Hello,

We sell small radio-controlled crawlers and their spares online. For our 1/12 car we need a steering servo of the 17 g class, fitted at the factory and sold singly as a spare, 100,000 a year in all. It sells at about €9, so it should leave the works at €3 or less.

With its lead it should weigh 17 g. At 6 V we want 0.23 N m at stall, 0.075 N m held for good, and about 0.10 s per 60 degrees. The link pulls at 15 mm on the horn, so the steady load is 0.5 kg. It turns 90 degrees each way for pulses of 500 to 2,500 microseconds, and runs on 4.8 to 6 V.

The car is already tooled. Two lugs, 4 mm thick and 29 mm apart, take M2 screws at 35 mm. The bay is 13.8 mm wide, open on one side until its cover goes on, with 23 mm free below the lugs' top face. The output's axis lies 7.5 mm off the middle of the screws, and the horn's underside 11.5 mm above that face. The horn has the 25-tooth, 5.9 mm spline and a 2.5 mm thread-forming screw. The receiver takes a three-pin JR plug and needs 180 mm of lead from the output's end.

Our returns are stripped teeth, motors burnt when the wheels jam on a rock, water from puddles, and leads torn out by people unplugging them. Please design against all four. Splash-proof is enough; we need no rating. Spares travel in padded bags and must survive a 1 m drop.

The maker moulds small parts. It holds small holes within a spread of 0.065 mm, diameters near 7 mm within 0.09 mm, and gear centres to ±0.03 mm after one correction of the moulds. Assembly is by hand at a bench.

Regards,
Purchasing

---

## What the car and the returns ask for

The body has to pass between lugs 29 mm apart in a bay 13.8 mm wide. I take 28.5 x 13.3 mm. The horn's height and the bay's depth are fixed too, so motor, gears, bearing and seal share 34.5 mm.

At stall the link pulls 0.23 / 0.015 = 15 N. The steady load is a third of that. Stall is the load case for the teeth, and a jammed wheel is the one for the motor.

## One motor, one ratio

A 12 mm round motor doesn't fit the 10.9 mm between the walls. An N20 with 10 mm flats does. It gives 1.7 mN m at stall and 26,000 rpm idling at 6 V.

- **Torque:** with 4 % lost in lead and bridge, 60 % gear efficiency and 0.01 N m of seal drag, the ratio must be at least 0.24 / (0.0017 x 0.96 x 0.6) = 245.
- **Speed:** 26,000 rpm less 5 % drag, over 249, is 99 rpm, or 0.101 s per 60 degrees.

So the ratio has to be close to 249:1, with hardly any margin either way.

## Fitting 249:1 into 28.5 mm

| Choice | Taken | Alternative | Why it loses |
|---|---|---|---|
| Stages | four: 9:52, 10:42, 9:34, 7:19 | three, keeping 7:19 last | the other two need 9.6:1 each; an 86-tooth wheel on the stock module 0.2 pinion is 17 mm across, in a room 11.3 mm wide |
| Shafts | three, with gears stacked on two | one for each gear | 25.6 mm of centres, plus 5.2 mm of output wheel and 6 mm of motor, is 37 mm |
| Case | three pieces stacked along the output | two half-shells | a seam would cross the seal's bore and every bearing |
| Output bearing | plain bore | 6 x 10 x 3 ball bearing | 3 mm high where the plain one takes 1.95 mm, and it costs more |

The output and second gear share one axis, the first and third gears a pin 6.5 mm away, and the motor stands 6.1 mm beyond that.

## Which gears can be plastic

The last mesh carries 0.23 / 0.00475 = 48 N. The output wheel is 4.8 mm wide and its teeth 0.96 mm thick at the root, so bending is 6 x 48 x 0.75 / (4.8 x 0.96²) = 49 MPa. With the notch I estimate 64 MPa, of the 105 that moist glass-filled nylon bears. In steel this gear, about 0.5 cm³, would weigh 3.9 g instead of 0.7 g, which a 17 g target can't spare.

The third mesh is only 1.0 mm wide. It carries 17 N before losses, which bends the third gear's 0.43 mm roots at 6 x 17 x 0.53 / (1.0 x 0.43²) = about 290 MPa. Acetal bears 65. It would need a face of some 4.5 mm. That is 3.5 mm more, and the bay has only 2.95 mm left under the case. So the second and third gears are hardened steel. They are moulded from powder, because cutting 200,000 small compound gears a year doesn't suit €3. The first gear sees at most 40 MPa at stall, notch included, and stays acetal.

## Output, sensor and seal on one axis

The potentiometer sits under the gear deck. Its D shaft is pressed 5 mm into the output gear, to leave no lost motion between horn and sensor. The grip is 0.03 mm, though, and the loosest socket uses it all up. The socket's core must be corrected to the tight side, and the joint checked for play after soaking. Its 2 mm spindle, running in the deck, is the output's lower bearing. The upper one is a 7.13 mm journal in a 7.25 mm bore. It takes about 57 N at stall, or 57 / (7.13 x 1.35) = 5.9 MPa.

Above the journal a 6 x 0.8 O-ring fills a 0.625 mm gap, a squeeze of 22 %. A nub on the output gear meets a block in the cover at ±100 degrees, inside the sensor's 210 degrees of track.

## Jammed wheels, board and lead

The board lies beside the motor in the bottom cover. Its H-bridge uses 5 A transistors against 1.7 A in a hard reversal. After 0.5 s of stall the controller folds the current back from 0.9 to 0.3 A, and after 5 s it cuts the motor off until the command changes. The cut-off must act only while the horn stays further off its commanded angle than a load of 0.075 N m pushes it: a motor that holds this load stands still too, and has to hold it for good. This condition isn't in the model yet, and its angle is to be found by trial.

Five 0.6 mm wires join the board to motor and sensor. The lead is a ribbon of three 1.2 mm wires in a soft relief, which the case squeezes onto it.

## Pieces and how they are made

At 100,000 a year every plastic piece earns a mould. The case's walls are 1.0 to 1.2 mm thick, and most carry 0.6 degrees of draft.

| Piece | Material | Process | What the process asks |
|---|---|---|---|
| Middle case, gear cover, bottom cover | PBT-GF30 | injection moulding | each parted at a seam or under the tabs |
| First gear | acetal (POM) | injection moulding | gate sunk in a pocket |
| Second and third gears | alloy steel 42CrMo4 | metal injection moulding | sintered on the wheel; bore broached |
| Output gear | PA6-GF30 | injection moulding | thick hub cored out |
| Gear pin | bearing steel 100Cr6 | cut and pointed on a header, hardened, ground | plain cylinder |
| Strain relief | TPE | injection moulding | side core for the ribbon |
| Control board | FR4 | etched, placed, reflowed | two layers |

Bought: motor, brass pinion, potentiometer, O-ring, screws and plug.

## Assembly and service

Every piece of the servo goes in straight from above or below, which suits hand work.

1. Screw the potentiometer, already wired to its board, into the middle case.
2. Press in the pin, and glue in the motor with its pinion.
3. Stack the three gears. Press the output gear on the sensor shaft, with an anvil behind the spindle.
4. Fit the O-ring and gear cover.
5. Lay in the board and relief, and solder the motor's wires to its tags.
6. Close the bottom cover with four screws, which clamp both seams on a film of sealant.

The same four screws open it again.

## Check

| Target | Verdict |
|---|---|
| Lugs 29 mm apart, bay 13.8 mm | met: 28.5 and 13.3 mm; the relief sticks out 3.1 mm, but 12.4 mm below the lugs' top, so the servo slides in from the open side |
| 23 mm below the lugs | met: 20.05 mm over the screw heads |
| Screws, axis, horn height, spline | met: 35, 7.5 and 11.5 mm; 25 teeth, 5.9 mm |
| 0.23 N m stall, 0.075 N m steady | 0.23 and a third of it by calculation; no margin, to be tested, the steady load until the motor stops warming at 0.3² x 6 / 0.9 = 0.6 W |
| About 0.10 s per 60 degrees | 0.101 s by calculation; to be timed |
| ±90 degrees for 500 to 2,500 microseconds, 4.8 to 6 V | provided for, stops at ±100; to be tested |
| 17 g | missed: about 18.5 g with the lead, by calculation; to be weighed. The motor alone is 5 g and the third mesh needs steel, so I see no cheap way to save 1.5 g. Can the buyer accept 18.5 g? |
| JR plug, 180 mm of lead | met: about 200 mm |
| Stripped teeth | missed in crashes; stall is covered. There is no slip clutch, and above about 0.23 x 105 / 64 = 0.38 N m the output wheel can strip. The car needs a servo saver in place of its plain horn, giving way between 0.23 and 0.38 N m; the car's room for it and the torque that really strips the wheel are still to be checked. Will the buyer fit one, or shall we supply it at extra cost? |
| Jammed wheels | rests on the controller's program; to be tested |
| Splashes, pull on the lead | to be tested |
| 1 m drop | to be tested; if the motor's glue lets go, rests catch it after 0.2 mm |
| €3 | not costed; served by the plain bearings, plastic output gear, moulded steel gears and stock motor. Pieces, bought parts and handwork must be priced before the moulds are ordered |

Besides the D socket's grip, four weak spots stay open:

- With the rotor held, the horn rocks by an estimated 2.5 degrees. Does the car steer well enough with that? The buyer has to say.
- The fine meshes depend on the corrected ±0.03 mm centres, which are to be measured before release.
- The pin's seat can come out up to 0.03 mm loose; the cover then keeps the pin in. The seat's core has to be corrected until the pin grips.
- The journal has 0.12 mm of play. The tightest bore and journal take 0.09 and soaked nylon about 0.04, so the rare worst pair would bind. The mould correction must steer away from that corner.

The model that follows has no saver. The moulds wait for the prices and for the buyer's answers on weight and the horn's rocking; the saver and the cut-off's angle must be settled before the first servos ship.

design.py (build123d, millimetres) builds the pieces and their assembly, and ends with product, the parts list, where each made piece names the folder of its shop programs. Its other words: bodies: what moves as one, the first standing still; joins: how the copies of a body hold; joints: a tree, each at 0 in the pose drawn; couples: gears, screws, belts and cables; cables: drawn only; order: each copy with the way it comes from, and how far; show: about six seconds of the product at work; stands: false if it is held, hung or bolted down; mounted: what a wall, door or bench holds; part_of: the larger machine; yearly: how many are made in a year; spec: the ratings, loads, sizes and flows of such a product; drives: what moves each axis; tools: tool points with their payload; tolerances: datums, sizes and fits that matter, by piece.

FILE: design.py
"""17 g steering servo for a small RC crawler: three case mouldings, four spur stages, N20 motor, potentiometer and board."""
import math

from build123d import *


# The servo's own frame: z along the output from the bottom face, x from the output toward the motor.
# ---- Case
LENGTH = 28.5
WIDTH = 13.3
NEAR = -6.75  # the end wall with the lead
FAR = NEAR + LENGTH
MIDDLE = (NEAR + FAR) / 2
WALL, GEAR_WALL = 1.2, 1  # the second round the gears
FLOOR = 1  # floors and roofs
CORNER_R = 0.8
EDGE_R = 0.4
DRAFT = 0.6
SEAM_LOW = 6.6
SEAM_HIGH = 17.7
SEAM_BEVEL = 0.15
SLIP = 0.1  # play at the tongues, ribs, rests and posts
PILOT_PLAY = 0.05  # a side, where the tapered gear deck centres the cover
LIP_T, LIP_H = 0.5, 0.8  # tongues at the lower seam
DECK_UNDER, DECK_TOP = 17.1, 18.2
PAD_D, PAD_H = 2.8, 0.2  # thrust pad under the first gear
THRUST_D, THRUST_OPEN_X = 4.6, 0.6  # thrust collar under the second gear
FOOT_D, FOOT_H = 5, 1.2  # boss under the deck: the output's lower bearing
GATE_X, GATE_D = FAR - 5, 1.8  # the gate's stub on the deck
LEAD_IN, SEAT_LEAD_IN = 0.3, 0.2

# ---- Gear cover
TAB_Z, TAB_SPAN = 19.7, 41.2
TAB_ROOT_T, TAB_TIP_T = 1.8, 1.6
TAB_W, TAB_R = 11.4, 1.5
TAB_HOLE_D, TAB_HOLE_PITCH = 2.2, 35  # for M2 chassis screws
SHOULDER_Z, SHOULDER_W = 25.3, 0.9
LOW_DECK_Z, LOW_DECK_SETBACK = 27.5, 1.8
TOWER_D, TOWER_Z = 13.1, 30.8  # over the output
HUMP_X, HUMP_Z = 8, 30.5  # over the gear pin
HUMP_W = 7.7
TOWER_BEVEL = 0.8
PIP_D, PIP_Z = 2, 30.9  # the gate's pip

# ---- Case screws, thread-forming
SCREW_D, SCREW_L, SCREW_POINT = 1.4, 22, 1.1
SCREW_INSET = 1.6
SCREW_CLEAR_D, SCREW_PILOT_D, TIP_ROOM = 1.6, 1.15, 0.6
HEAD_D, HEAD_H, HEAD_SEAT, HEAD_SEAT_R = 2.7, 1.15, 0.8, 1.5
CROSS_L, CROSS_W, CROSS_DEPTH = 1.5, 0.35, 0.7
SCREWS = [(x, y) for x in (NEAR + SCREW_INSET, FAR - SCREW_INSET) for y in (SCREW_INSET - WIDTH / 2, WIDTH / 2 - SCREW_INSET)]
POST = 2 * SCREW_INSET  # the corner posts that the screws run in

# ---- Gear train, greased: brass on acetal, acetal on steel, steel on steel, steel on filled nylon
# Precision moulds, corrected after the first shots, hold centres to +-0.03 mm and bores and journals to the bands below; nylon is sized as conditioned.
# Every mesh runs free on centres 0.03 mm close, and keeps a contact ratio over 1 on centres 0.03 mm wide with all play taken up.
MODULE = (0.2, 0.25, 0.3, 0.5)
PRESSURE_ANGLE = (20, 20, 20, 25)
PINION_TEETH = (9, 10, 9, 7)
WHEEL_TEETH = (52, 42, 34, 19)
# Tooth thickness on the reference circle, addendum and dedendum, in modules. Backlash 0.06, 0.05, 0.04 and 0.06 mm.
PINION_FORM = ((1.79, 1.35, 0.95), (2, 1.5, 0.8), (2.1, 1.55, 0.7), (1.44, 1, 1.05))
WHEEL_FORM = ((1.06, 0.6, 1.75), (0.95, 0.55, 1.75), (1.03, 0.68, 1.6), (1.58, 0.85, 1.15))
PINION_ROOT, WHEEL_ROOT = 0.45, 0.5  # height of the round root, in modules
# At stall the plastic roots see, with their notch, 39 MPa (first wheel) and 40 MPa (its pinion) of acetal's 65, and 64 MPa
# (output wheel) of the moist nylon's 105; the steel ones up to 300 MPa. The steady load gives a third of this.
FACE = (0.9, 1.5, 1, 4.8)
WHEEL_GAP, END_PLAY = 0.2, 0.05  # each of the two stacks has three times this end play
RATIO = [wheel / pinion for wheel, pinion in zip(WHEEL_TEETH, PINION_TEETH)]  # 249 : 1 in all
CENTRES = [m * (wheel + pinion) / 2 for m, wheel, pinion in zip(MODULE, WHEEL_TEETH, PINION_TEETH)]
PIN_X = CENTRES[3]  # the third stage's thick teeth run 0.05 outside their reference centres
MOTOR_X = PIN_X + CENTRES[0]
WHEEL_Z = [DECK_TOP + PAD_H + END_PLAY]  # the wheels' undersides
for face in FACE[:3]:
    WHEEL_Z.append(WHEEL_Z[-1] + face + WHEEL_GAP)
THRUST_Z, WHEEL_TOP = WHEEL_Z[1] - END_PLAY, WHEEL_Z[3] + FACE[3]
BEARING_Z = WHEEL_TOP + END_PLAY  # the cover's thrust face over both stacks
PIN_D, PIN_L, PIN_BEVEL, PIN_BOSS_D = 1, 12, 0.1, 3
PIN_SEAT, PIN_GRIP, PIN_PLAY = 0.85, 0.01, 0.01  # pressed to the floor of its seat in the deck, a push fit in the cover
PIN_Z = DECK_TOP + PAD_H - PIN_SEAT
POT_SPINDLE_D, POT_SHAFT_D, POT_FLAT = 2, 1.4, 0.4  # the potentiometer's shaft; its flat lies this far from the axis
RUN, ACETAL_RUN = 0.03, 0.04  # play of the steel gears and the spindles, and of the first gear
FIRST_BORE_D, SECOND_BORE_D, THIRD_BORE_D = PIN_D + ACETAL_RUN, POT_SHAFT_D + RUN, PIN_D + RUN
SEAT_PLAY = 0.02  # of the motor's boss
BORE_BAND, SEAT_BAND, BROACH_BAND = [-0.025, 0.04], [-0.02, 0.055], [0, 0.025]  # small moulded bores, the motor's seat, the steel gears' bores
PINION_GRIP = 0.02  # the brass pinion's press fit on the motor's shaft holds twenty times the stall torque
PINION_L, PINION_Z = 1.8, DECK_TOP - 0.15
# Each wheel's pin gate is sunk in a pocket of its underside, clear of the thrust face
POCKET_D, POCKET_DRAFT = 1.4, 10
POCKET_X, POCKET_DEPTH = (2.2, 3.1, 2.5, 3.15), (0.4, 0.5, 0.5, 0.5)

# ---- Output: 25T servo spline, 5.9 across, for a horn with a 2.5 mm thread-forming screw
SPLINE_TEETH, SPLINE_D, SPLINE_ROOT_D, SPLINE_H = 25, 5.9, 5.4, 3.4
HORN_HOLE_D, HORN_HOLE_DEPTH, HORN_R = 2, 5.5, 15
# The journal runs in the cover's bore, in the grease behind the seal
BORE_D, BEARING_L = 7.25, 1.35
JOURNAL_PLAY = 0.12  # with room for the nylon to swell
MOUTH_D, MOUTH_H = 7.65, 0.55  # a lead-in of 20 degrees, wider than the O-ring
JOURNAL_TOP = BEARING_Z + MOUTH_H + BEARING_L
# O-ring 6 x 0.8, greased, squeezed 22 % between stem and bore, and shut in between the journal and the tower's lip
STEM_D, STEM_TOP, STEM_HOLE_D = 6, TOWER_Z + 0.4, 6.3
RING_CORD, RING_ROOM = 0.8, 1.1
SLEEVE_R, TRACK_R = 4.45, 5.45  # the nub runs between them
NUB_R, NUB_ANGLE, NUB_H = 5.3, 56, 1
CEILING = WHEEL_TOP + NUB_H + 2 * SLIP
TRAVEL, STOP_ANGLE = 90, 100  # each way
CORING_D, CORING_W, CORING_DEPTH = 4.4, 1, 2.7
KEY_GRIP = 0.015  # a side and on the flat: the D socket is pressed on the potentiometer's shaft
JOURNAL_BAND, SOCKET_BAND = [-0.045, 0.045], [-0.035, 0.03]  # bore, journal and stem; the D socket

# ---- N20 motor
MOTOR_D, MOTOR_FLATS, MOTOR_L, MOTOR_CAP_L = 12, 10, 15, 1.5
MOTOR_BOSS_D, MOTOR_BOSS_H = 4, 0.7
MOTOR_BUSH_D, MOTOR_BUSH_H = 5, 1  # the N20's rear bearing
MOTOR_SHAFT_D = 1
MOTOR_REAR = DECK_UNDER - MOTOR_L
MOTOR_TAG_X, MOTOR_TAG_L, MOTOR_TAG_W, MOTOR_TAG_T = 4, 3, 1.8, 0.4  # the N20's solder tags, folded outward level with that bearing
MOTOR_TAG_END = MOTOR_TAG_X + MOTOR_TAG_L - MOTOR_BUSH_H + MOTOR_TAG_T / 2
MAGNET_BORE, ARMATURE_D, ARMATURE_L, COMMUTATOR_D, MOTOR_FACE_T = 8, 7.5, 8, 2.4, 0.5
UNIT_PLAY = 0.05  # of the moving parts in motor, potentiometer and plug
MOTOR_RIB_X, MOTOR_REST_Y = (MOTOR_X - 1.8, MOTOR_X + 1.8), 4

# ---- Potentiometer
POT_W, POT_H, POT_CORNER = 8.5, 4.2, 2
POT_Z = DECK_UNDER - FOOT_H
POT_KEY_L = 5
WIPER_D, WIPER_T, WIPER_DEPTH = 6.4, 1.5, 1
WIPER_FLOAT = 0.15  # each way, more than the gears' end play, so that the case takes all thrust
POT_TAG_L = 1.5
POT_RIB_X = (-1.6, 1.6)
POT_SCREW, POT_SCREW_L, POT_EAR_T, POT_EAR_D = (4.8, 3.95), 4.5, 0.4, 2.6
RIB_T = 1.1

# ---- Lead and strain relief
WIRE_D, LEAD_Z = 1.2, 5.4
FLANGE_T, FLANGE_H = 1.1, 3.8
NOSE_L, NOSE_ROOT_H, NOSE_TIP_H = 2, 2.9, 2.4
NECK_H, INNER_FLANGE_T = 2 * (SEAM_LOW - LEAD_Z), 0.8
NECK_NIP, WIRE_NIP = 0.25, 0.1  # the case squeezes the neck's walls by 22 % onto the ribbon
WIRE_WEB = 0.4  # the opening between two wires
RIBBON_EXTRA = 2 * WIRE_D  # the relief is so much wider than high
HOOKUP_D, TAG_T = 0.6, 0.3  # wires to motor and potentiometer, with a 0.3 core, and the potentiometer's solder tags
HOOKUP_BEND, FOLD_Y = 3 * HOOKUP_D, 2  # the sensor's wires turn back here

# ---- Control board
BOARD_T = 0.8
BOARD_TOP = LEAD_Z - WIRE_D / 2
BOARD_Z = BOARD_TOP - BOARD_T
BOARD_NEAR, BOARD_FAR, BOARD_W, BOARD_CORNER = -4.6, 6.2, 10.6, 2.2
LEDGE_X, LEDGE_Y = (POT_RIB_X[0], 4), 4.55
BOARD_POST = 0.85
LEAD_PAD_X = -3
MOTOR_HOLES = [(5, y) for y in (3.4, -3.4)]
POT_HOLES = [(x, -3.8) for x in (-1.7, 0, 1.7)]
POT_TAGS = [(x, -3.1) for x, _ in POT_HOLES]
WIRE_HOLE_D = 0.6

# ---- JR servo plug: three sockets at 2.54 for 0.64 square pins
PLUG_L, PLUG_W, PLUG_T, PLUG_PITCH = 14, 7.9, 2.6, 2.54
PLUG_GRIP_L, PLUG_GRIP_T, PLUG_KEY = 5, 0.3, 0.6
PLUG_WINDOW_X, PLUG_WINDOW_L, LANCE_L, LANCE_SLIT = 9.7, 1.4, 2.8, 0.6
PLUG_CELL, PLUG_NOSE_T, PLUG_PIN, BARB_W = 1.8, 0.8, 0.64, 1.2
SOCKET_X, CRIMP_L = 2.5, 4.5

BOTTOM = (Align.CENTER, Align.CENTER, Align.MIN)
TOP = (Align.CENTER, Align.CENTER, Align.MAX)


def polar(radius, angle):
    return radius * math.cos(angle), radius * math.sin(angle)


def level(z):
    return Plane.XY.offset(z)


def facing_down(x, y, z):
    return Plane((x, y, z), z_dir=(0, 0, -1))


def gear_outline(teeth, stage, form, root_round, meshes_at):
    """Involute spur teeth with full-round roots. At 0 degrees a tooth points to the mate, at 180 a gap."""
    thickness, addendum, dedendum = form
    module, alpha = MODULE[stage], math.radians(PRESSURE_ANGLE[stage])
    base = module * teeth / 2 * math.cos(alpha)
    root, tip = module * (teeth / 2 - dedendum), module * (teeth / 2 + addendum)
    foot = root + root_round * module
    at_base = thickness / teeth + math.tan(alpha) - alpha
    first, last = (math.sqrt(max((r / base) ** 2 - 1, 0)) for r in (foot, tip))
    rolls = [math.sqrt(first**2 + (last**2 - first**2) * k / 4) for k in range(5)]
    flank = [(base * math.hypot(1, roll), at_base - roll + math.atan(roll)) for roll in rolls]  # radius, half the tooth's angle
    pitch = 2 * math.pi / teeth
    edges = []
    for k in range(teeth):
        centre = k * pitch + (math.pi + pitch / 2 if meshes_at else 0)
        rising, falling, following = ([polar(r, centre + step + side * half) for r, half in flank] for step, side in ((0, -1), (0, 1), (pitch, -1)))
        edges += [Edge.make_spline([Vector(p) for p in side]) for side in (rising, falling)]
        edges.append(Edge.make_three_point_arc(rising[-1], polar(tip, centre), falling[-1]))
        edges.append(Edge.make_three_point_arc(falling[0], polar(root, centre + pitch / 2), following[0]))
    face = Face(Wire(edges))
    return face if face.normal_at().Z > 0 else -face


def wheel_outline(stage):
    return gear_outline(WHEEL_TEETH[stage], stage, WHEEL_FORM[stage], WHEEL_ROOT, 180 if stage == 2 else 0)


def pinion_outline(stage):
    return gear_outline(PINION_TEETH[stage], stage, PINION_FORM[stage], PINION_ROOT, 0 if stage == 2 else 180)


def case_outline(z):
    with BuildSketch(level(z)) as outline:
        with Locations((MIDDLE, 0)):
            RectangleRounded(LENGTH, WIDTH, CORNER_R)
    return outline.sketch


def room_outline(z, wall=WALL, inset=0):
    """The room between the walls and the four screw posts."""
    with BuildSketch(level(z)) as outline:
        with Locations((MIDDLE, 0)):
            Rectangle(LENGTH - 2 * (wall + inset), WIDTH - 2 * (wall + inset))
            with GridLocations(LENGTH, WIDTH, 2, 2):
                RectangleRounded(2 * (POST + inset), 2 * (POST + inset), SCREW_INSET + inset, mode=Mode.SUBTRACT)
    return outline.sketch


def lip_outline(z, play=0):
    """Tongues along both long walls and the far end."""
    with BuildSketch(level(z)) as outline:
        with Locations((MIDDLE, 0)):
            with GridLocations(0, WIDTH - 2 * WALL + LIP_T, 1, 2):
                Rectangle(LENGTH - 2 * POST - 2 * LEAD_IN + 2 * play, LIP_T + 2 * play)
        with Locations((FAR - WALL + LIP_T / 2, 0)):
            Rectangle(LIP_T + 2 * play, WIDTH - 2 * POST - 2 * LEAD_IN + 2 * play)
    return outline.sketch


def rib_outline(z, places, inner):
    """Pairs of ribs that stand in from the long walls as far as y = inner."""
    outer = WIDTH / 2 - WALL / 2
    with BuildSketch(level(z)) as outline:
        with Locations(*[(x, side * (inner + outer) / 2) for x in places for side in (-1, 1)]):
            Rectangle(RIB_T, outer - inner)
    return outline.sketch


def round_outline(z, d):
    with BuildSketch(level(z)) as outline:
        Circle(d / 2)
    return outline.sketch


def sector_outline(z, inner, outer, start, end):
    with BuildSketch(level(z)) as outline:
        Circle(outer)
        Circle(inner, mode=Mode.SUBTRACT)
        Polygon((0, 0), *[polar(2 * outer, math.radians(angle)) for angle in sorted((start, end))], align=None, mode=Mode.INTERSECT)
    return outline.sketch


def hump_outline(z, width):
    with BuildSketch(level(z)) as outline:
        SlotCenterPoint((HUMP_X / 2, 0), (HUMP_X, 0), width)
    return outline.sketch


def key_outline(z, grip=0):
    """The potentiometer shaft's D section."""
    with BuildSketch(level(z)) as outline:
        Circle(POT_SHAFT_D / 2 - grip)
        with Locations((grip - POT_FLAT, 0)):
            Rectangle(POT_SHAFT_D, 2 * POT_SHAFT_D, align=(Align.MAX, Align.CENTER), mode=Mode.SUBTRACT)
    return outline.sketch


def motor_outline(z, inset=0):
    with BuildSketch(level(z)) as outline:
        Circle(MOTOR_D / 2 - inset)
        Rectangle(MOTOR_D, MOTOR_FLATS - 2 * inset, mode=Mode.INTERSECT)
    return outline.sketch


def drafted(outline, height, angle=DRAFT):
    """The level outline drawn up or down, narrowing as it goes."""
    solids = []
    for face in outline.faces():
        with BuildPart() as prism:
            extrude(face, amount=height, dir=(0, 0, 1))
            sides = prism.faces() - prism.faces().filter_by(Plane.XY)
            draft(sides, level(face.center().Z), math.copysign(angle, height))
        solids.append(prism.solid())
    return solids


def rim(part, z):
    """The outer edges of the largest level face at height z."""
    return part.faces().filter_by(Plane.XY).filter_by_position(Axis.Z, z - 0.01, z + 0.01).sort_by(SortBy.AREA)[-1].outer_wire().edges()


def make_bottom_cover():
    with BuildPart() as cover:
        add(drafted(case_outline(SEAM_LOW), -SEAM_LOW))
        fillet(rim(cover, 0), EDGE_R)
        chamfer(rim(cover, SEAM_LOW), SEAM_BEVEL)
        add(drafted(room_outline(SEAM_LOW), FLOOR - SEAM_LOW), mode=Mode.SUBTRACT)
        extrude(lip_outline(SEAM_LOW, SLIP), amount=-LIP_H - SLIP, mode=Mode.SUBTRACT)
        # Ledges for the board, and rests that back up the motor without holding the seam open
        add(drafted(rib_outline(FLOOR, LEDGE_X, LEDGE_Y), BOARD_Z - FLOOR))
        add(drafted(rib_outline(FLOOR, MOTOR_RIB_X, MOTOR_REST_Y), MOTOR_REAR - 2 * SLIP - FLOOR))
        # Room in the floor for the motor's rear bush and solder tags
        with BuildSketch(level(FLOOR)):
            with Locations((MOTOR_X, 0)):
                SlotOverall(2 * (MOTOR_TAG_END + 2 * LEAD_IN), MOTOR_BUSH_D + 2 * LEAD_IN)
        extrude(amount=-2 * SLIP, mode=Mode.SUBTRACT)
        # Notch for the strain relief's neck
        with Locations((NEAR + WALL / 2, 0, SEAM_LOW)):
            Box(2 * WALL, NECK_H + RIBBON_EXTRA, NECK_H, align=TOP, mode=Mode.SUBTRACT)
        # Open corner seats for the screw heads
        with BuildSketch():
            with Locations((MIDDLE, 0)), GridLocations(LENGTH, WIDTH, 2, 2):
                RectangleRounded(2 * (SCREW_INSET + HEAD_SEAT_R), 2 * (SCREW_INSET + HEAD_SEAT_R), HEAD_SEAT_R)
        extrude(amount=HEAD_SEAT, mode=Mode.SUBTRACT)
        with Locations(*SCREWS):
            Hole(SCREW_CLEAR_D / 2)
    return cover.part


def make_middle_case():
    with BuildPart() as case:
        add(drafted(case_outline(SEAM_LOW), SEAM_HIGH - SEAM_LOW))
        chamfer(rim(case, SEAM_HIGH), SEAM_BEVEL)
        # The raised gear deck pilots the gear cover
        add(drafted(room_outline(SEAM_HIGH, GEAR_WALL, PILOT_PLAY), DECK_TOP - SEAM_HIGH, 5))
        with Locations((PIN_X, 0, DECK_TOP)):
            Cylinder(PAD_D / 2, PAD_H, align=BOTTOM)
        # The collar takes a push on the horn off the potentiometer; it is cut away for the first wheel. The gate's stub is as high
        with BuildSketch(level(DECK_TOP)):
            Circle(THRUST_D / 2)
            with Locations((THRUST_OPEN_X, 0)):
                Rectangle(THRUST_D, THRUST_D, align=(Align.MIN, Align.CENTER), mode=Mode.SUBTRACT)
            with Locations((GATE_X, 0)):
                Circle(GATE_D / 2)
        extrude(amount=THRUST_Z - DECK_TOP)
        add(drafted(room_outline(SEAM_LOW), DECK_UNDER - SEAM_LOW), mode=Mode.SUBTRACT)
        extrude(lip_outline(SEAM_LOW), amount=-LIP_H)
        add(drafted(round_outline(DECK_UNDER, FOOT_D), -FOOT_H))
        # Ribs hold the flats of motor and potentiometer against turning
        add(drafted(rib_outline(DECK_UNDER, MOTOR_RIB_X, MOTOR_FLATS / 2 + SLIP), SEAM_LOW - DECK_UNDER))
        add(drafted(rib_outline(DECK_UNDER, POT_RIB_X, POT_W / 2 + SLIP), SEAM_LOW - LIP_H - DECK_UNDER))
        # The potentiometer's ribs run on as posts that keep the board on its ledges
        with BuildSketch(level(SEAM_LOW - LIP_H)):
            with Locations(*[(x, side * (BOARD_W - BOARD_POST) / 2) for x in POT_RIB_X for side in (-1, 1)]):
                Rectangle(BOARD_POST, BOARD_POST)
        extrude(amount=BOARD_TOP + SLIP - SEAM_LOW + LIP_H)
        # Boss for the potentiometer's screw, tied to the wall
        with BuildSketch(level(DECK_UNDER)) as boss:
            with Locations(POT_SCREW):
                Circle(SCREW_D)
                Rectangle(2 * SCREW_D, WIDTH / 2 - WALL / 2 - POT_SCREW[1], align=(Align.CENTER, Align.MIN))
        add(drafted(boss.sketch, POT_EAR_T - POT_H - FOOT_H))
        with Locations(facing_down(*POT_SCREW, POT_Z - POT_H + POT_EAR_T)):
            CounterSinkHole(SCREW_PILOT_D / 2, SCREW_CLEAR_D / 2, POT_SCREW_L - POT_EAR_T + TIP_ROOM, 90)
        # Seat for the motor's boss, bearing for the potentiometer's spindle, and seat for the gear pin
        for x, z, d in ((MOTOR_X, DECK_UNDER, MOTOR_BOSS_D + SEAT_PLAY), (0, POT_Z, POT_SPINDLE_D + RUN)):
            with Locations(facing_down(x, 0, z)):
                CounterSinkHole(d / 2, d / 2 + SEAT_LEAD_IN, counter_sink_angle=90)
        with Locations((PIN_X, 0, DECK_TOP + PAD_H)):
            CounterSinkHole((PIN_D - PIN_GRIP) / 2, PIN_D / 2 + 0.05, PIN_SEAT, 90)
        with Locations(*SCREWS):
            Hole(SCREW_CLEAR_D / 2)
    return case.part


def make_gear_cover():
    roof = LOW_DECK_Z - FLOOR
    with BuildPart() as cover:
        add(drafted(case_outline(TAB_Z), LOW_DECK_Z - TAB_Z))
        fillet(rim(cover, LOW_DECK_Z), EDGE_R)
        extrude(case_outline(TAB_Z), amount=SEAM_HIGH - TAB_Z)
        # Shoulder and slope at the motor's end
        with BuildSketch(Plane.XZ):
            Polygon((FAR, SHOULDER_Z), (FAR, LOW_DECK_Z), (FAR - LOW_DECK_SETBACK, LOW_DECK_Z), (FAR - SHOULDER_W, SHOULDER_Z), align=None)
        extrude(amount=WIDTH, both=True, mode=Mode.SUBTRACT)
        # Tower over the output, hump over the gear pin
        with BuildPart() as tower:
            add(drafted(round_outline(roof, TOWER_D), TOWER_Z - roof))
            chamfer(rim(tower, TOWER_Z), TOWER_BEVEL)
        with BuildPart() as hump:
            add(drafted(hump_outline(LOW_DECK_Z, HUMP_W), HUMP_Z - LOW_DECK_Z))
            chamfer(rim(hump, HUMP_Z), TOWER_BEVEL)
        with Locations((HUMP_X, 0, HUMP_Z)):
            Cone(PIP_D / 2, PIP_D / 2 - 0.1, PIP_Z - HUMP_Z, align=BOTTOM)
        # Mounting tabs, thinner toward their tips
        with BuildPart():
            with BuildSketch(level(TAB_Z)):
                with Locations((MIDDLE, 0)):
                    RectangleRounded(TAB_SPAN, TAB_W, TAB_R)
            extrude(amount=TAB_ROOT_T)
            with BuildSketch(Plane.XZ):
                with Locations((MIDDLE, TAB_Z)):
                    half = [(TAB_SPAN / 2 + 0.1, 0), (TAB_SPAN / 2 + 0.1, TAB_TIP_T), (LENGTH / 2 - WALL / 2, TAB_ROOT_T)]
                    Polygon(*half, *[(-x, z) for x, z in half[::-1]], align=None)
            extrude(amount=WIDTH, both=True, mode=Mode.INTERSECT)
        roots = cover.edges().filter_by(Axis.Y).filter_by_position(Axis.Z, TAB_Z + TAB_TIP_T + 0.1, TAB_Z + TAB_ROOT_T)
        fillet(roots, EDGE_R)
        with Locations((MIDDLE, 0)), GridLocations(TAB_HOLE_PITCH, 0, 2, 1):
            Hole(TAB_HOLE_D / 2)
        # Gear room: it follows the roof's steps
        with BuildPart(mode=Mode.SUBTRACT):
            add(drafted(room_outline(SEAM_HIGH, GEAR_WALL), roof - SEAM_HIGH))
            with BuildSketch(Plane.XZ):
                Polygon((FAR, SHOULDER_Z - FLOOR), (FAR, roof), (FAR - LOW_DECK_SETBACK - FLOOR, roof), (FAR - SHOULDER_W - FLOOR, SHOULDER_Z - FLOOR), align=None)
            extrude(amount=WIDTH, both=True, mode=Mode.SUBTRACT)
        add(drafted(round_outline(roof, 2 * TRACK_R), CEILING - roof), mode=Mode.SUBTRACT)
        with BuildPart(mode=Mode.SUBTRACT):
            add(drafted(hump_outline(roof, HUMP_W - 2 * WALL), HUMP_Z - FLOOR - roof))
            with Locations((0, 0, CEILING)):
                Cylinder(TRACK_R + SLIP, TOWER_Z - CEILING, align=BOTTOM, mode=Mode.SUBTRACT)
        # The output's bearing sleeve, and a block that ties it to the pin's boss and stops the nub with both its flanks
        stop = 180 - NUB_ANGLE / 2 - STOP_ANGLE
        extrude(round_outline(CEILING, 2 * SLEEVE_R), amount=BEARING_Z - CEILING)
        extrude(sector_outline(CEILING, STEM_D / 2, TRACK_R + SLIP, -stop, stop), amount=BEARING_Z - CEILING)
        # Boss and blind seat for the gear pin
        with Locations((PIN_X, 0, BEARING_Z)):
            Cylinder(PIN_BOSS_D / 2, HUMP_Z - FLOOR - BEARING_Z, align=BOTTOM)
        with Locations(facing_down(PIN_X, 0, BEARING_Z)):
            CounterSinkHole((PIN_D + PIN_PLAY) / 2, PIN_D / 2 + SEAT_LEAD_IN, PIN_Z + PIN_L + 2 * SLIP - BEARING_Z, 60)
        # One bore takes the journal and, above it, the O-ring
        with BuildSketch(Plane.XZ):
            bore, hole, lip = BORE_D / 2, STEM_HOLE_D / 2, JOURNAL_TOP + RING_ROOM
            Polygon((0, BEARING_Z), (MOUTH_D / 2, BEARING_Z), (bore, BEARING_Z + MOUTH_H), (bore, lip), (hole, lip), (hole, TOWER_Z), (0, TOWER_Z), align=None)
        revolve(axis=Axis.Z, mode=Mode.SUBTRACT)
        # Pilot holes with a lead-in for the case screws
        with Locations(*[facing_down(x, y, SEAM_HIGH) for x, y in SCREWS]):
            CounterSinkHole(SCREW_PILOT_D / 2, SCREW_CLEAR_D / 2, HEAD_SEAT + SCREW_L + TIP_ROOM - SEAM_HIGH, 60)
    return cover.part


def gate_pocket(stage):
    """The room that is sunk round the gate of one stage's wheel, from z = 0 at its underside"""
    with BuildSketch() as outline:
        with Locations((POCKET_X[stage], 0)):
            Circle(POCKET_D / 2)
    return drafted(outline.sketch, POCKET_DEPTH[stage], POCKET_DRAFT)


def compound_gear(stage, top, bore_d):
    """The wheel of one stage under the pinion of the next, from z = 0 at the wheel's underside"""
    with BuildPart() as gear:
        extrude(wheel_outline(stage), amount=FACE[stage])
        extrude(Pos(Z=FACE[stage]) * pinion_outline(stage + 1), amount=top - END_PLAY - WHEEL_Z[stage] - FACE[stage])
        with Locations(facing_down(0, 0, 0)):
            CounterSinkHole(bore_d / 2, bore_d / 2 + 0.1, counter_sink_angle=90)
        add(gate_pocket(stage), mode=Mode.SUBTRACT)
    return gear.part


def make_first_gear():
    return compound_gear(0, WHEEL_Z[2], FIRST_BORE_D)


def make_second_gear(bore_d=SECOND_BORE_D):
    return compound_gear(1, WHEEL_Z[3], bore_d)


def make_third_gear(bore_d=THIRD_BORE_D):
    return compound_gear(2, BEARING_Z, bore_d)


def make_output_gear():
    stem_top = STEM_TOP - WHEEL_Z[3]
    with BuildPart() as gear:
        extrude(wheel_outline(3), amount=FACE[3])
        with Locations((0, 0, FACE[3])):
            Cylinder((BORE_D - JOURNAL_PLAY) / 2, JOURNAL_TOP - WHEEL_TOP, align=BOTTOM)
            Cylinder(STEM_D / 2, STEM_TOP - WHEEL_TOP, align=BOTTOM)
        # The stop's nub stands on a web across the teeth that never mesh
        for inner, height in ((STEM_D / 2, -NUB_H), (SLEEVE_R + SLIP, NUB_H)):
            extrude(sector_outline(FACE[3], inner, NUB_R, 180 - NUB_ANGLE / 2, 180 + NUB_ANGLE / 2), amount=height)
        # Spline, with a lead-in for the horn
        with BuildPart():
            with BuildSketch(level(stem_top)):
                tooth = ((SPLINE_ROOT_D, -0.42), (SPLINE_D, -0.13), (SPLINE_D, 0.13), (SPLINE_ROOT_D, 0.42))
                Polygon(*[polar(d / 2, 2 * math.pi * (k + part) / SPLINE_TEETH) for k in range(SPLINE_TEETH) for d, part in tooth], align=None)
            extrude(amount=SPLINE_H)
            with Locations((0, 0, stem_top)):
                Cone(SPLINE_D / 2 + SPLINE_H - LEAD_IN, SPLINE_D / 2 - LEAD_IN, SPLINE_H, align=BOTTOM, mode=Mode.INTERSECT)
        with Locations((0, 0, stem_top + SPLINE_H)):
            CounterSinkHole(HORN_HOLE_D / 2, HORN_HOLE_D / 2 + LEAD_IN, HORN_HOLE_DEPTH, 90)
        # D socket, whose floor stops on the end of the potentiometer's shaft, and a ring cored out round it
        extrude(key_outline(0, KEY_GRIP), amount=POT_KEY_L, mode=Mode.SUBTRACT)
        Cone(POT_SHAFT_D / 2 + PIN_BEVEL, POT_FLAT - SLIP, 2 * LEAD_IN, align=BOTTOM, mode=Mode.SUBTRACT)
        with BuildSketch(Plane.XZ):
            with Locations((CORING_D / 2, 0)):
                Trapezoid(CORING_W, CORING_DEPTH, 88, align=(Align.CENTER, Align.MIN))
        revolve(axis=Axis.Z, mode=Mode.SUBTRACT)
        add(gate_pocket(3), mode=Mode.SUBTRACT)
    return gear.part


def make_gear_pin():
    with BuildPart() as pin:
        Cylinder(PIN_D / 2, PIN_L, align=BOTTOM)
        chamfer(pin.edges().filter_by(GeomType.CIRCLE), PIN_BEVEL)
    return pin.part


def ribbon_outline(x):
    """The relief's bore fills the ribbon's grooves, so that it grips and seals"""
    with BuildSketch(Plane.YZ.offset(x)) as outline:
        with GridLocations(WIRE_D, 0, 3, 1):
            Circle((WIRE_D - WIRE_NIP) / 2)
        Rectangle(RIBBON_EXTRA, WIRE_WEB)
    return outline.sketch


def make_strain_relief():
    """Along x, from the case wall's outer face at x = 0; the nose points to -x."""
    with BuildPart() as relief:
        for x, thick, high in ((-FLANGE_T, FLANGE_T, FLANGE_H), (WALL, INNER_FLANGE_T, FLANGE_H)):
            with BuildSketch(Plane.YZ.offset(x)):
                RectangleRounded(high + RIBBON_EXTRA, high, EDGE_R)
            extrude(amount=thick)
        with BuildSketch(Plane.YZ):
            Rectangle(NECK_H + RIBBON_EXTRA + NECK_NIP, NECK_H + NECK_NIP)
        extrude(amount=WALL)
        for x, high in ((-FLANGE_T, NOSE_ROOT_H), (-FLANGE_T - NOSE_L, NOSE_TIP_H)):
            with BuildSketch(Plane.YZ.offset(x)):
                RectangleRounded(high + RIBBON_EXTRA, high, EDGE_R)
        loft()
        extrude(ribbon_outline(0), amount=2 * NOSE_L, both=True, mode=Mode.SUBTRACT)
    return relief.part


def board_corners():
    y = BOARD_W / 2
    return [(BOARD_FAR, -y), (BOARD_FAR, y), (BOARD_NEAR + BOARD_CORNER, y), (BOARD_NEAR, y - BOARD_CORNER), (BOARD_NEAR, BOARD_CORNER - y), (BOARD_NEAR + BOARD_CORNER, -y)]


def make_control_board():
    with BuildPart() as board:
        with BuildSketch():
            Polygon(*board_corners(), align=None)
            with Locations(*MOTOR_HOLES, *POT_HOLES):
                Circle(WIRE_HOLE_D / 2, mode=Mode.SUBTRACT)
        extrude(amount=BOARD_T)
    return board.part


# ---- Bought parts
def make_motor_can():
    """Front face at z = 0. Can, magnets, bushes and brush cap with its two solder tags."""
    with BuildPart() as can:
        extrude(motor_outline(0), amount=-MOTOR_L)
        fillet(rim(can, 0), EDGE_R)
        with Locations((0, 0, -MOTOR_FACE_T)):
            Cylinder(MAGNET_BORE / 2, MOTOR_L - MOTOR_CAP_L - MOTOR_FACE_T, align=TOP, mode=Mode.SUBTRACT)
        Cylinder(MOTOR_BOSS_D / 2, MOTOR_BOSS_H, align=BOTTOM)
        with Locations((0, 0, -MOTOR_L)):
            Cylinder(MOTOR_BUSH_D / 2, MOTOR_BUSH_H, align=TOP)
            with GridLocations(2 * MOTOR_TAG_X, 0, 2, 1):
                Box(MOTOR_TAG_T, MOTOR_TAG_W, MOTOR_BUSH_H, align=TOP)
        with Locations((0, 0, -MOTOR_L - MOTOR_BUSH_H)), GridLocations(MOTOR_TAG_X + MOTOR_TAG_END, 0, 2, 1):
            Box(MOTOR_TAG_END - MOTOR_TAG_X, MOTOR_TAG_W, MOTOR_TAG_T, align=BOTTOM)
        Hole((MOTOR_SHAFT_D + RUN) / 2)
    return can.part


def make_motor_rotor():
    """Shaft, three-pole armature and commutator."""
    with BuildPart() as rotor:
        Cylinder(MOTOR_SHAFT_D / 2, PINION_Z + PINION_L - DECK_UNDER, align=BOTTOM)
        Cylinder(MOTOR_SHAFT_D / 2, MOTOR_L + MOTOR_BUSH_H - SEAT_LEAD_IN, align=TOP)
        with BuildSketch(level(-MOTOR_FACE_T - MOTOR_CAP_L)):
            Circle(ARMATURE_D / 2)
            with PolarLocations(ARMATURE_D / 2, 3):
                Rectangle(ARMATURE_D - COMMUTATOR_D - 0.6, 1, mode=Mode.SUBTRACT)
        extrude(amount=-ARMATURE_L)
        with Locations((0, 0, -MOTOR_FACE_T - UNIT_PLAY)):
            Cylinder(COMMUTATOR_D / 2, MOTOR_L - MOTOR_CAP_L - MOTOR_FACE_T - 2 * UNIT_PLAY, align=TOP)
    return rotor.part


def make_motor_pinion():
    with BuildPart() as pinion:
        extrude(pinion_outline(0), amount=PINION_L)
        with Locations(facing_down(0, 0, 0)):
            CounterSinkHole((MOTOR_SHAFT_D - PINION_GRIP) / 2, MOTOR_SHAFT_D / 2 + 0.05, counter_sink_angle=90)
    return pinion.part


def make_potentiometer():
    """Seating face at z = 0."""
    with BuildPart() as body:
        with BuildSketch() as outline:
            Rectangle(POT_W, POT_W)
            chamfer(outline.vertices(), POT_CORNER)
        extrude(amount=-POT_H)
        with Locations(*[(x, y, -POT_H) for x, y in POT_TAGS]):
            Box(0.8, TAG_T, POT_TAG_L, align=TOP)
        with BuildSketch(level(-POT_H)):
            SlotCenterPoint((POT_SCREW[0] * 0.75, POT_SCREW[1] * 0.75), POT_SCREW, POT_EAR_D)
            with Locations(POT_SCREW):
                Circle(SCREW_CLEAR_D / 2, mode=Mode.SUBTRACT)
        extrude(amount=POT_EAR_T)
        with Locations((0, 0, -WIPER_DEPTH)):
            Cylinder(WIPER_D / 2 + LEAD_IN, WIPER_T + 2 * WIPER_FLOAT, align=TOP, mode=Mode.SUBTRACT)
        Hole(POT_SPINDLE_D / 2 + UNIT_PLAY)
    return body.part


def make_potentiometer_shaft():
    """Wiper disc and spindle. The thick part runs in the deck, the second gear on the thin round part, and the flat keys the output."""
    shoulder, flat = THRUST_Z - WHEEL_GAP - POT_Z, WHEEL_Z[3] - POT_Z
    with BuildPart() as shaft:
        with Locations((0, 0, -POT_H)):
            Cylinder(POT_SPINDLE_D / 2, POT_H + shoulder, align=BOTTOM)
        with Locations((0, 0, -WIPER_DEPTH - WIPER_FLOAT)):
            Cylinder(WIPER_D / 2, WIPER_T, align=TOP)
        Cylinder(POT_SHAFT_D / 2, flat, align=BOTTOM)
        extrude(key_outline(flat), amount=POT_KEY_L)
        chamfer(rim(shaft, flat + POT_KEY_L), PIN_BEVEL)
    return shaft.part


def tapping_screw(length):
    """Pan head with a cross recess; the shank points to -z."""
    with BuildPart() as screw:
        Cylinder(HEAD_D / 2, HEAD_H, align=BOTTOM)
        fillet(rim(screw, HEAD_H), EDGE_R)
        Cylinder(SCREW_D / 2, length - SCREW_POINT, align=TOP)
        with Locations((0, 0, -length)):
            Cone(0.15, SCREW_D / 2, SCREW_POINT, align=BOTTOM)
        with BuildSketch(level(HEAD_H)):
            Rectangle(CROSS_L, CROSS_W)
            Rectangle(CROSS_W, CROSS_L)
        extrude(amount=-CROSS_DEPTH, mode=Mode.SUBTRACT)
    return screw.part


def make_case_screw():
    return tapping_screw(SCREW_L)


def make_potentiometer_screw():
    return tapping_screw(POT_SCREW_L)


def make_o_ring():
    with BuildPart() as ring:
        Torus((STEM_D + RING_CORD) / 2, RING_CORD / 2)
    return ring.part


def make_plug_housing():
    """Along x from the wires' end; window and lances on +z, key chamfers on -z."""
    with BuildPart() as plug:
        with BuildSketch(Plane.YZ) as outline:
            Rectangle(PLUG_W, PLUG_T)
            chamfer(outline.vertices().group_by(Axis.Y)[0], PLUG_KEY)
        extrude(amount=PLUG_L)
        with Locations((PLUG_GRIP_L / 2, 0, -PLUG_GRIP_T / 2)):
            Box(PLUG_GRIP_L, PLUG_W, PLUG_T + PLUG_GRIP_T)
        for size, depth in ((PLUG_CELL, PLUG_L - PLUG_NOSE_T), (PLUG_PIN + 0.3, PLUG_L)):
            with BuildSketch(Plane.YZ):
                with GridLocations(PLUG_PITCH, 0, 3, 1):
                    Rectangle(size, size)
            extrude(amount=depth, mode=Mode.SUBTRACT)
        # One window across the three sockets, and two slits that part the lances
        with BuildSketch(level(PLUG_T / 2)):
            with Locations((PLUG_WINDOW_X, 0)):
                Rectangle(PLUG_WINDOW_L, 2 * PLUG_PITCH + PLUG_CELL)
            with Locations((PLUG_WINDOW_X - (PLUG_WINDOW_L + LANCE_L) / 2, 0)), GridLocations(0, PLUG_PITCH, 1, 2):
                Rectangle(LANCE_L, LANCE_SLIT)
        extrude(amount=(PLUG_CELL - PLUG_T) / 2, mode=Mode.SUBTRACT)
        with Locations((PLUG_WINDOW_X - (PLUG_WINDOW_L + LANCE_L) / 2, 0, PLUG_CELL / 2)):
            Box(LANCE_L, 2 * PLUG_PITCH, LANCE_SLIT, align=TOP, mode=Mode.SUBTRACT)
        # The lances' barbs drop behind the sockets
        with Locations((PLUG_WINDOW_X - PLUG_WINDOW_L / 2 - 0.4, 0, PLUG_CELL / 2)), GridLocations(0, PLUG_PITCH, 1, 3):
            Box(0.8, BARB_W, 0.4, align=TOP)
    return plug.part


def make_plug_socket():
    """Crimp barrel, open channel and spring box, placed as in the housing"""
    box_x, side = PLUG_WINDOW_X - PLUG_WINDOW_L / 2 + UNIT_PLAY, PLUG_CELL - UNIT_PLAY
    with BuildPart() as socket:
        with BuildSketch(Plane.YZ.offset(SOCKET_X)):
            Circle(side / 2 - 0.1)
            Circle(WIRE_D / 2, mode=Mode.SUBTRACT)
        extrude(amount=CRIMP_L)
        with Locations((SOCKET_X, 0, -side / 2)):
            Box(box_x - SOCKET_X, side, 0.2, align=(Align.MIN, Align.CENTER, Align.MIN))
        with BuildSketch(Plane.YZ.offset(box_x)):
            Rectangle(side, side)
            Rectangle(side - 0.4, PLUG_PIN, mode=Mode.SUBTRACT)
        extrude(amount=PLUG_L - PLUG_NOSE_T - UNIT_PLAY - box_x)
    return socket.part


LYING = Location(Plane((0, 0, WIDTH / 2), x_dir=(0, 1, 0), z_dir=(-1, 0, 0)))
PLUG = Pos(56.7, -3.6, 13.1) * Rot(Z=-67) * Rot(Y=49) * Rot(X=-64)
UP, DOWN = [-1, 0, 0], [1, 0, 0]  # along the output
RIBBON = [
    (-6.6, -15.4, 6.5, 0), (-11.9, -24.1, 5.8, 0), (-15, -28.5, 5.4, 0), (-17.5, -32.9, 5, 0), (-18.7, -38.8, 4.5, 0),
    (-17.7, -44.2, 4, 0), (-13.4, -50.8, 4, 0), (-7.7, -53.8, 4, 0), (-1.1, -53.8, 4, 5), (6.4, -49.5, 4, 10),
    (12.2, -42, 4.5, 15), (14.9, -36.8, 5, 20), (16.2, -29.3, 6, 45), (15.7, -21.6, 7, 70), (14.2, -10.6, 9, 90),
    (12.8, 0.2, 11, 105), (11.9, 8.4, 13, 120), (11.5, 14.8, 14.5, 140), (12.3, 20, 16, 155), (15.5, 24.1, 17.5, 180),
    (20.5, 25, 18.5, 200), (26.7, 23.8, 19.5, 215), (34.8, 20.7, 20.5, 225), (43.6, 14.8, 21, 230), (49.3, 8.3, 20.5, 235),
    (53.5, 2.2, 18.5, 220),
]


def at(x, y, z, place=LYING):
    return list((place * Pos(x, y, z)).position)


def station(point, heading, place=LYING):
    """A point on a wire's way and its direction there."""
    return ["case", at(*point, place), list(Vector(at(*heading, place)) - Vector(at(0, 0, 0, place)))]


def lead_wire(lane):
    """From its pad through the relief and along the ribbon to its socket; lane -1 is brown, 0 red, 1 orange."""
    nose = NEAR - FLANGE_T - NOSE_L
    way = [station((x, -lane * WIRE_D, LEAD_Z), (-1, 0, 0)) for x in (LEAD_PAD_X, nose)]
    middle = [Vector(at(nose, 0, LEAD_Z)), *(Vector(row[:3]) for row in RIBBON), PLUG.position]
    for before, here, after, row in zip(middle, middle[1:], middle[2:], RIBBON):
        ahead = ((here - before).normalized() + (after - here).normalized()).normalized()
        right = ahead.cross(Vector(0, 0, 1)).normalized()
        upward, sideways = polar(lane * WIRE_D, math.radians(row[3]))
        way.append(["case", list(here + right.cross(ahead) * upward + right * sideways), list(ahead)])
    return way + [station((x, lane * PLUG_PITCH, 0), (1, 0, 0), PLUG) for x in (0, SOCKET_X + CRIMP_L)]


def sensor_wire(k):
    """18 mm long, so that the board can lie beside the case: up from the board, across the well, and folded back to its tag."""
    (x, y), low = POT_HOLES[k], BOARD_TOP + HOOKUP_BEND
    high = POT_Z - POT_H - POT_TAG_L + HOOKUP_D / 2
    return [
        station((x, y, BOARD_TOP), (0, 0, 1)),
        station((x, y + HOOKUP_BEND, low), (0, 1, 0)),
        station((x, FOLD_Y, low), (0, 1, 0)),
        station((x, FOLD_Y + (high - low) / 2, (high + low) / 2), (0, 0, 1)),
        station((x, FOLD_Y, high), (0, -1, 0)),
        station((x, POT_TAGS[k][1] + TAG_T / 2, high), (0, -1, 0)),
    ]


def motor_wire(k):
    """Down from the board, with slack to lift it: the first runs under the motor and curls in to the far tag, the second loops under the board to the near one."""
    (x, y), z = MOTOR_HOLES[k], MOTOR_REAR - MOTOR_BUSH_H + MOTOR_TAG_T
    drop = BOARD_Z - z
    way = [station((x, y, BOARD_Z), (0, 0, -1))]
    if k == 0:
        tag = MOTOR_X + MOTOR_TAG_X
        return way + [station((x + drop, y, z), (1, 0, 0)), station((tag - drop, y, z), (1, 0, 0)), station((tag, y - drop, z), (0, -1, 0))]
    loop = ((0, 0, (-1, 0, 0)), (HOOKUP_BEND, HOOKUP_BEND, (0, 1, 0)), (0, 2 * HOOKUP_BEND, (1, 0, 0)))
    way += [station((x - drop - back, y + across, z), heading) for back, across, heading in loop]
    return way + [station((MOTOR_X - MOTOR_TAG_END, y + 2 * HOOKUP_BEND, z), (1, 0, 0))]

if __name__ == "__main__":
    screw, socket = make_case_screw(), make_plug_socket()
    assembly = Compound(children=[
        LYING * make_middle_case(),  # Middle case-1
        LYING * make_gear_cover(),  # Gear cover-1
        LYING * make_bottom_cover(),  # Bottom cover-1
        *[LYING * Pos(x, y, HEAD_SEAT) * Rot(X=180) * screw for x, y in SCREWS],  # Case screw
        LYING * Pos(MOTOR_X, 0, DECK_UNDER) * make_motor_can(),  # Motor can-1
        LYING * Pos(MOTOR_X, 0, DECK_UNDER) * make_motor_rotor(),  # Motor rotor-1
        LYING * Pos(MOTOR_X, 0, PINION_Z) * make_motor_pinion(),  # Motor pinion-1
        LYING * Pos(PIN_X, 0, PIN_Z) * make_gear_pin(),  # Gear pin-1
        LYING * Pos(PIN_X, 0, WHEEL_Z[0]) * make_first_gear(),  # First gear-1
        LYING * Pos(0, 0, WHEEL_Z[1]) * make_second_gear(),  # Second gear-1
        LYING * Pos(PIN_X, 0, WHEEL_Z[2]) * make_third_gear(),  # Third gear-1
        LYING * Pos(0, 0, WHEEL_Z[3]) * make_output_gear(),  # Output gear-1
        LYING * Pos(0, 0, JOURNAL_TOP + RING_ROOM / 2) * make_o_ring(),  # O-ring-1
        LYING * Pos(0, 0, POT_Z) * make_potentiometer(),  # Potentiometer-1
        LYING * Pos(0, 0, POT_Z) * make_potentiometer_shaft(),  # Potentiometer shaft-1
        LYING * Pos(*POT_SCREW, POT_Z - POT_H) * Rot(X=180) * make_potentiometer_screw(),  # Potentiometer screw-1
        LYING * Pos(0, 0, BOARD_Z) * make_control_board(),  # Control board-1
        LYING * Pos(NEAR, 0, LEAD_Z) * make_strain_relief(),  # Strain relief-1
        PLUG * make_plug_housing(),  # Plug housing-1
        *[PLUG * Pos(Y=lane * PLUG_PITCH) * socket for lane in (-1, 0, 1)],  # Plug socket
    ])

MOTOR = "N20 brushed DC motor 12 x 10 x 15, 1 mm shaft, 6 V, 26000 rpm, stall 0.9 A and 1.7 mN m"
PINION = "stock brass motor pinion, 9 teeth, module 0.2, shift 0.3, 0.98 bore for a 1 mm shaft, 1.8 long"
SENSOR = "servo potentiometer 8.5 mm, 5k linear, 210 deg, hardened and ground 2 mm spindle with 1.4 mm D shaft"
JR_PLUG = "JR servo plug, 3 crimp sockets at 2.54 mm, 3 A"

product = {
    "name": "17 g RC steering servo",
    "yearly": 100000,
    "pieces": {
        "Middle case": {"folder": "middle_case", "material": "PBT-GF30", "finish": "black plastic"},
        "Gear cover": {"folder": "gear_cover", "material": "PBT-GF30", "finish": "black plastic"},
        "Bottom cover": {"folder": "bottom_cover", "material": "PBT-GF30", "finish": "black plastic"},
        "Gear pin": {"folder": "gear_pin", "material": "bearing steel 100Cr6", "finish": "steel"},
        "First gear": {"folder": "first_gear", "material": "acetal (POM)", "finish": "white plastic"},
        # No plastic bears the third mesh in so narrow a face; in steel these two leave the height to the output wheel and its bearing.
        "Second gear": {"folder": "second_gear", "material": "alloy steel 42CrMo4", "finish": "steel"},
        "Third gear": {"folder": "third_gear", "material": "alloy steel 42CrMo4", "finish": "steel"},
        "Output gear": {"folder": "output_gear", "material": "PA6-GF30", "finish": "white plastic"},
        "Strain relief": {"folder": "strain_relief", "material": "TPE", "finish": "black rubber"},
        "Control board": {"folder": "control_board", "material": "FR4", "finish": "green"},
        "Case screw": {"bought": f"TAPPING {SCREW_D}x{SCREW_L}", "finish": "blackened steel"},
        "Potentiometer screw": {"bought": f"TAPPING {SCREW_D}x{POT_SCREW_L}"},
        "O-ring": {"bought": f"ORING {STEM_D}x{RING_CORD}", "material": "rubber NBR", "finish": "black rubber"},
        "Motor can": {"bought": MOTOR, "material": "steel", "finish": "zinc steel", "grams": 3.6},
        "Motor rotor": {"bought": MOTOR, "material": "steel", "finish": "copper", "grams": 1.4},
        "Motor pinion": {"bought": PINION, "material": "brass C360", "finish": "brass", "grams": 0.03},
        "Potentiometer": {"bought": SENSOR, "material": "PBT-GF30", "finish": "orange plastic", "grams": 0.6},
        "Potentiometer shaft": {"bought": SENSOR, "material": "hardened shaft steel", "finish": "steel", "grams": 0.35},
        "Plug housing": {"bought": JR_PLUG, "material": "PA6", "finish": "#38383b plastic", "grams": 0.2},
        "Plug socket": {"bought": JR_PLUG, "material": "brass C260", "finish": "brass", "grams": 0.08},
    },
    "bodies": {
        "case": ["Middle case-1"],
        "output": ["Output gear-1", "Potentiometer shaft-1"],
        "third gear": ["Third gear-1"],
        "second gear": ["Second gear-1"],
        "first gear": ["First gear-1"],
        "rotor": ["Motor rotor-1", "Motor pinion-1"],
    },
    # The screws close both seams on a film of sealant, which carries no load and isn't drawn
    "joins": [
        ["Motor can-1", "Middle case-1", "glue"],  # a dab on its face; the seat centres it, ribs and rests hold it
        ["Motor pinion-1", "Motor rotor-1", "press"],  # until the flat ram meets the shaft's end
        ["Gear pin-1", "Middle case-1", "press"],
        ["Output gear-1", "Potentiometer shaft-1", "press"],  # no lost motion between horn and sensor
    ],
    "joints": [
        {"name": "output", "type": "hinge", "on": "case", "moves": "output", "at": at(0, 0, TOWER_Z), "axis": UP, "range": [-TRAVEL, TRAVEL]},
        {"name": "third gear", "type": "hinge", "on": "case", "moves": "third gear", "at": at(PIN_X, 0, WHEEL_Z[2]), "axis": UP},
        {"name": "second gear", "type": "hinge", "on": "case", "moves": "second gear", "at": at(0, 0, WHEEL_Z[1]), "axis": UP},
        {"name": "first gear", "type": "hinge", "on": "case", "moves": "first gear", "at": at(PIN_X, 0, WHEEL_Z[0]), "axis": UP},
        {"name": "rotor", "type": "hinge", "on": "case", "moves": "rotor", "at": at(MOTOR_X, 0, DECK_UNDER), "axis": UP},
    ],
    "couples": [
        {"follows": "third gear", "drive": "output", "ratio": -RATIO[3], "between": ["Third gear-1", "Output gear-1"]},
        {"follows": "second gear", "drive": "third gear", "ratio": -RATIO[2], "between": ["Second gear-1", "Third gear-1"]},
        {"follows": "first gear", "drive": "second gear", "ratio": -RATIO[1], "between": ["First gear-1", "Second gear-1"]},
        {"follows": "rotor", "drive": "first gear", "ratio": -RATIO[0], "between": ["Motor pinion-1", "First gear-1"]},
    ],
    # At 6 V: 26000 rpm / 249, less 5 % of drag, is 0.10 s per 60 degrees; 1.7 mN m x 249 x 0.96 (lead and bridge) x 0.6 (gears) - 0.01 (O-ring)
    # = 0.23 N m at stall, a third of it for good. The range is the controller's; the stops lie 10 degrees beyond it.
    "drives": [{"joint": "output", "by": ["Motor can-1", "Motor rotor-1"], "rated": 0.075, "peak": 0.23, "speed": 595, "brake": False}],
    "tools": [{"on": "Output gear-1", "at": at(HORN_R, 0, JOURNAL_TOP + SPLINE_H), "payload_kg": 0.5}],  # the link's ball on the car's horn, which isn't drawn
    # Rails: 4.8 to 6 V, 0.9 A at stall and 1.7 A at worst in a reversal, from the receiver by the red and brown wires to J1; 3.3 V, 5 mA, from regulator U2.
    # Motor: H-bridge Q1 to Q4 (5 A MOSFETs, with a brake state and interlocked legs) on the 6 V rail, by two wires from pads M1.
    # Stall: after 0.5 s U1 folds the current back to the steady 0.3 A, and after 5 s it cuts the motor off until the command changes.
    # Potentiometer: across the 3.3 V rail, its wiper to the ADC of controller U1, by three wires from pads RV1.
    # Command: 500 to 2500 us pulses by the orange wire through R1 to U1. No holding brake and no stop button: the car's switch cuts the supply.
    # Each wire is soldered to its pad and tag, or crimped in its socket. The lead's three wires are one ribbon
    "cables": [
        *[{"d": WIRE_D, "finish": colour, "through": lead_wire(lane)} for lane, colour in ((-1, "#4a2c26 plastic"), (0, "#c8231e plastic"), (1, "#e07a32 plastic"))],
        *[{"d": HOOKUP_D, "finish": colour, "through": motor_wire(k)} for k, colour in enumerate(("red plastic", "blue plastic"))],
        *[{"d": HOOKUP_D, "finish": colour, "through": sensor_wire(k)} for k, colour in enumerate(("red plastic", "yellow plastic", "black plastic"))],
    ],
    "order": [
        {"put": ["Middle case-1"]},
        # The potentiometer comes wired to the board, which lies beside the case. Its spindle centres it before the screw is tightened.
        {"put": ["Potentiometer-1", "Potentiometer shaft-1"], "from": DOWN, "travel": 25},
        {"put": ["Potentiometer screw-1"], "from": DOWN, "travel": 15},
        {"put": ["Gear pin-1"], "from": UP, "travel": 5},
        # The motor's tags are folded on the bench, over a blade that keeps them off the brush cap.
        {"group": "motor", "steps": [{"put": ["Motor can-1", "Motor rotor-1"]}, {"put": ["Motor pinion-1"], "from": UP, "travel": 5}]},
        {"put": ["@motor"], "from": DOWN, "travel": 18},
        {"put": ["First gear-1"], "from": UP, "travel": 14},
        {"put": ["Second gear-1"], "from": UP, "travel": 14},
        {"put": ["Third gear-1"], "from": UP, "travel": 12},
        # An anvil backs the spindle through the open bottom. The flat sets the nub opposite the potentiometer's middle.
        {"put": ["Output gear-1"], "from": UP, "travel": 10},
        {"put": ["O-ring-1"], "from": UP, "travel": 8},
        {"put": ["Gear cover-1"], "from": UP, "travel": 20},
        # The lead, with its relief and its crimped and latched plug, comes soldered to the board; the three steps are one
        # The sensor's wires fold into the well, and the motor's are soldered to its tags, which stand out of the case.
        {"put": ["Control board-1"], "from": DOWN, "travel": 8},
        {"put": ["Strain relief-1"], "from": DOWN, "travel": 8},
        {"put": ["Plug housing-1", "Plug socket-1", "Plug socket-2", "Plug socket-3"], "from": [0, 0, 1], "travel": 10},
        {"put": ["Bottom cover-1"], "from": DOWN, "travel": 10},
        {"put": [f"Case screw-{k}" for k in (1, 2, 3, 4)], "from": DOWN, "travel": 25},
    ],
    "show": [
        {"move": {"output": 45}, "seconds": 0.8},
        {"move": {"output": -45}, "seconds": 1.2},
        {"move": {"output": TRAVEL}, "seconds": 1.4},
        {"move": {"output": -TRAVEL}, "seconds": 1.7},
        {"move": {"output": 0}, "seconds": 0.9},
    ],
    "tolerances": {
        "Middle case": {"features": [
            {"at": [PIN_X, 0, PIN_Z + PIN_SEAT / 2], "size": BORE_BAND},
            {"at": [0, 0, DECK_UNDER], "size": BORE_BAND},
            {"at": [MOTOR_X, 0, SEAM_HIGH], "size": SEAT_BAND}]},
        "Gear cover": {"features": [
            {"at": [0, 0, JOURNAL_TOP], "size": JOURNAL_BAND},
            {"at": [PIN_X + (PIN_D + PIN_PLAY) / 2, 0, BEARING_Z + PIN_D], "size": BORE_BAND}]},
        "First gear": {"features": [{"at": [0, 0, FACE[0]], "size": BORE_BAND}]},
        "Second gear": {"features": [{"at": [0, 0, FACE[1]], "size": BROACH_BAND}]},
        "Third gear": {"features": [{"at": [0, 0, FACE[2]], "size": BROACH_BAND}]},
        "Output gear": {"features": [
            {"at": [POT_SHAFT_D / 2 - KEY_GRIP, 0, POT_KEY_L / 2], "size": SOCKET_BAND},
            {"at": [(BORE_D - JOURNAL_PLAY) / 2, 0, FACE[3] + BEARING_L], "size": JOURNAL_BAND},
            {"at": [STEM_D / 2, 0, TOWER_Z - WHEEL_Z[3]], "size": JOURNAL_BAND}]},
    },
    "part_of": "steering of an RC crawler",
    "stands": False,
    "mounted": ["Gear cover-1"],
    "spec": {
        "grams": 17,
        "volts": 6, "watts": 5.4,
        "loads": [{"joint": "output", "newton_metres": 0.23}],
        "work": [{"drive": "rotor", "by": "motor", "out": "output", "newtons": 230, "rated": 1.7}],
    },
}
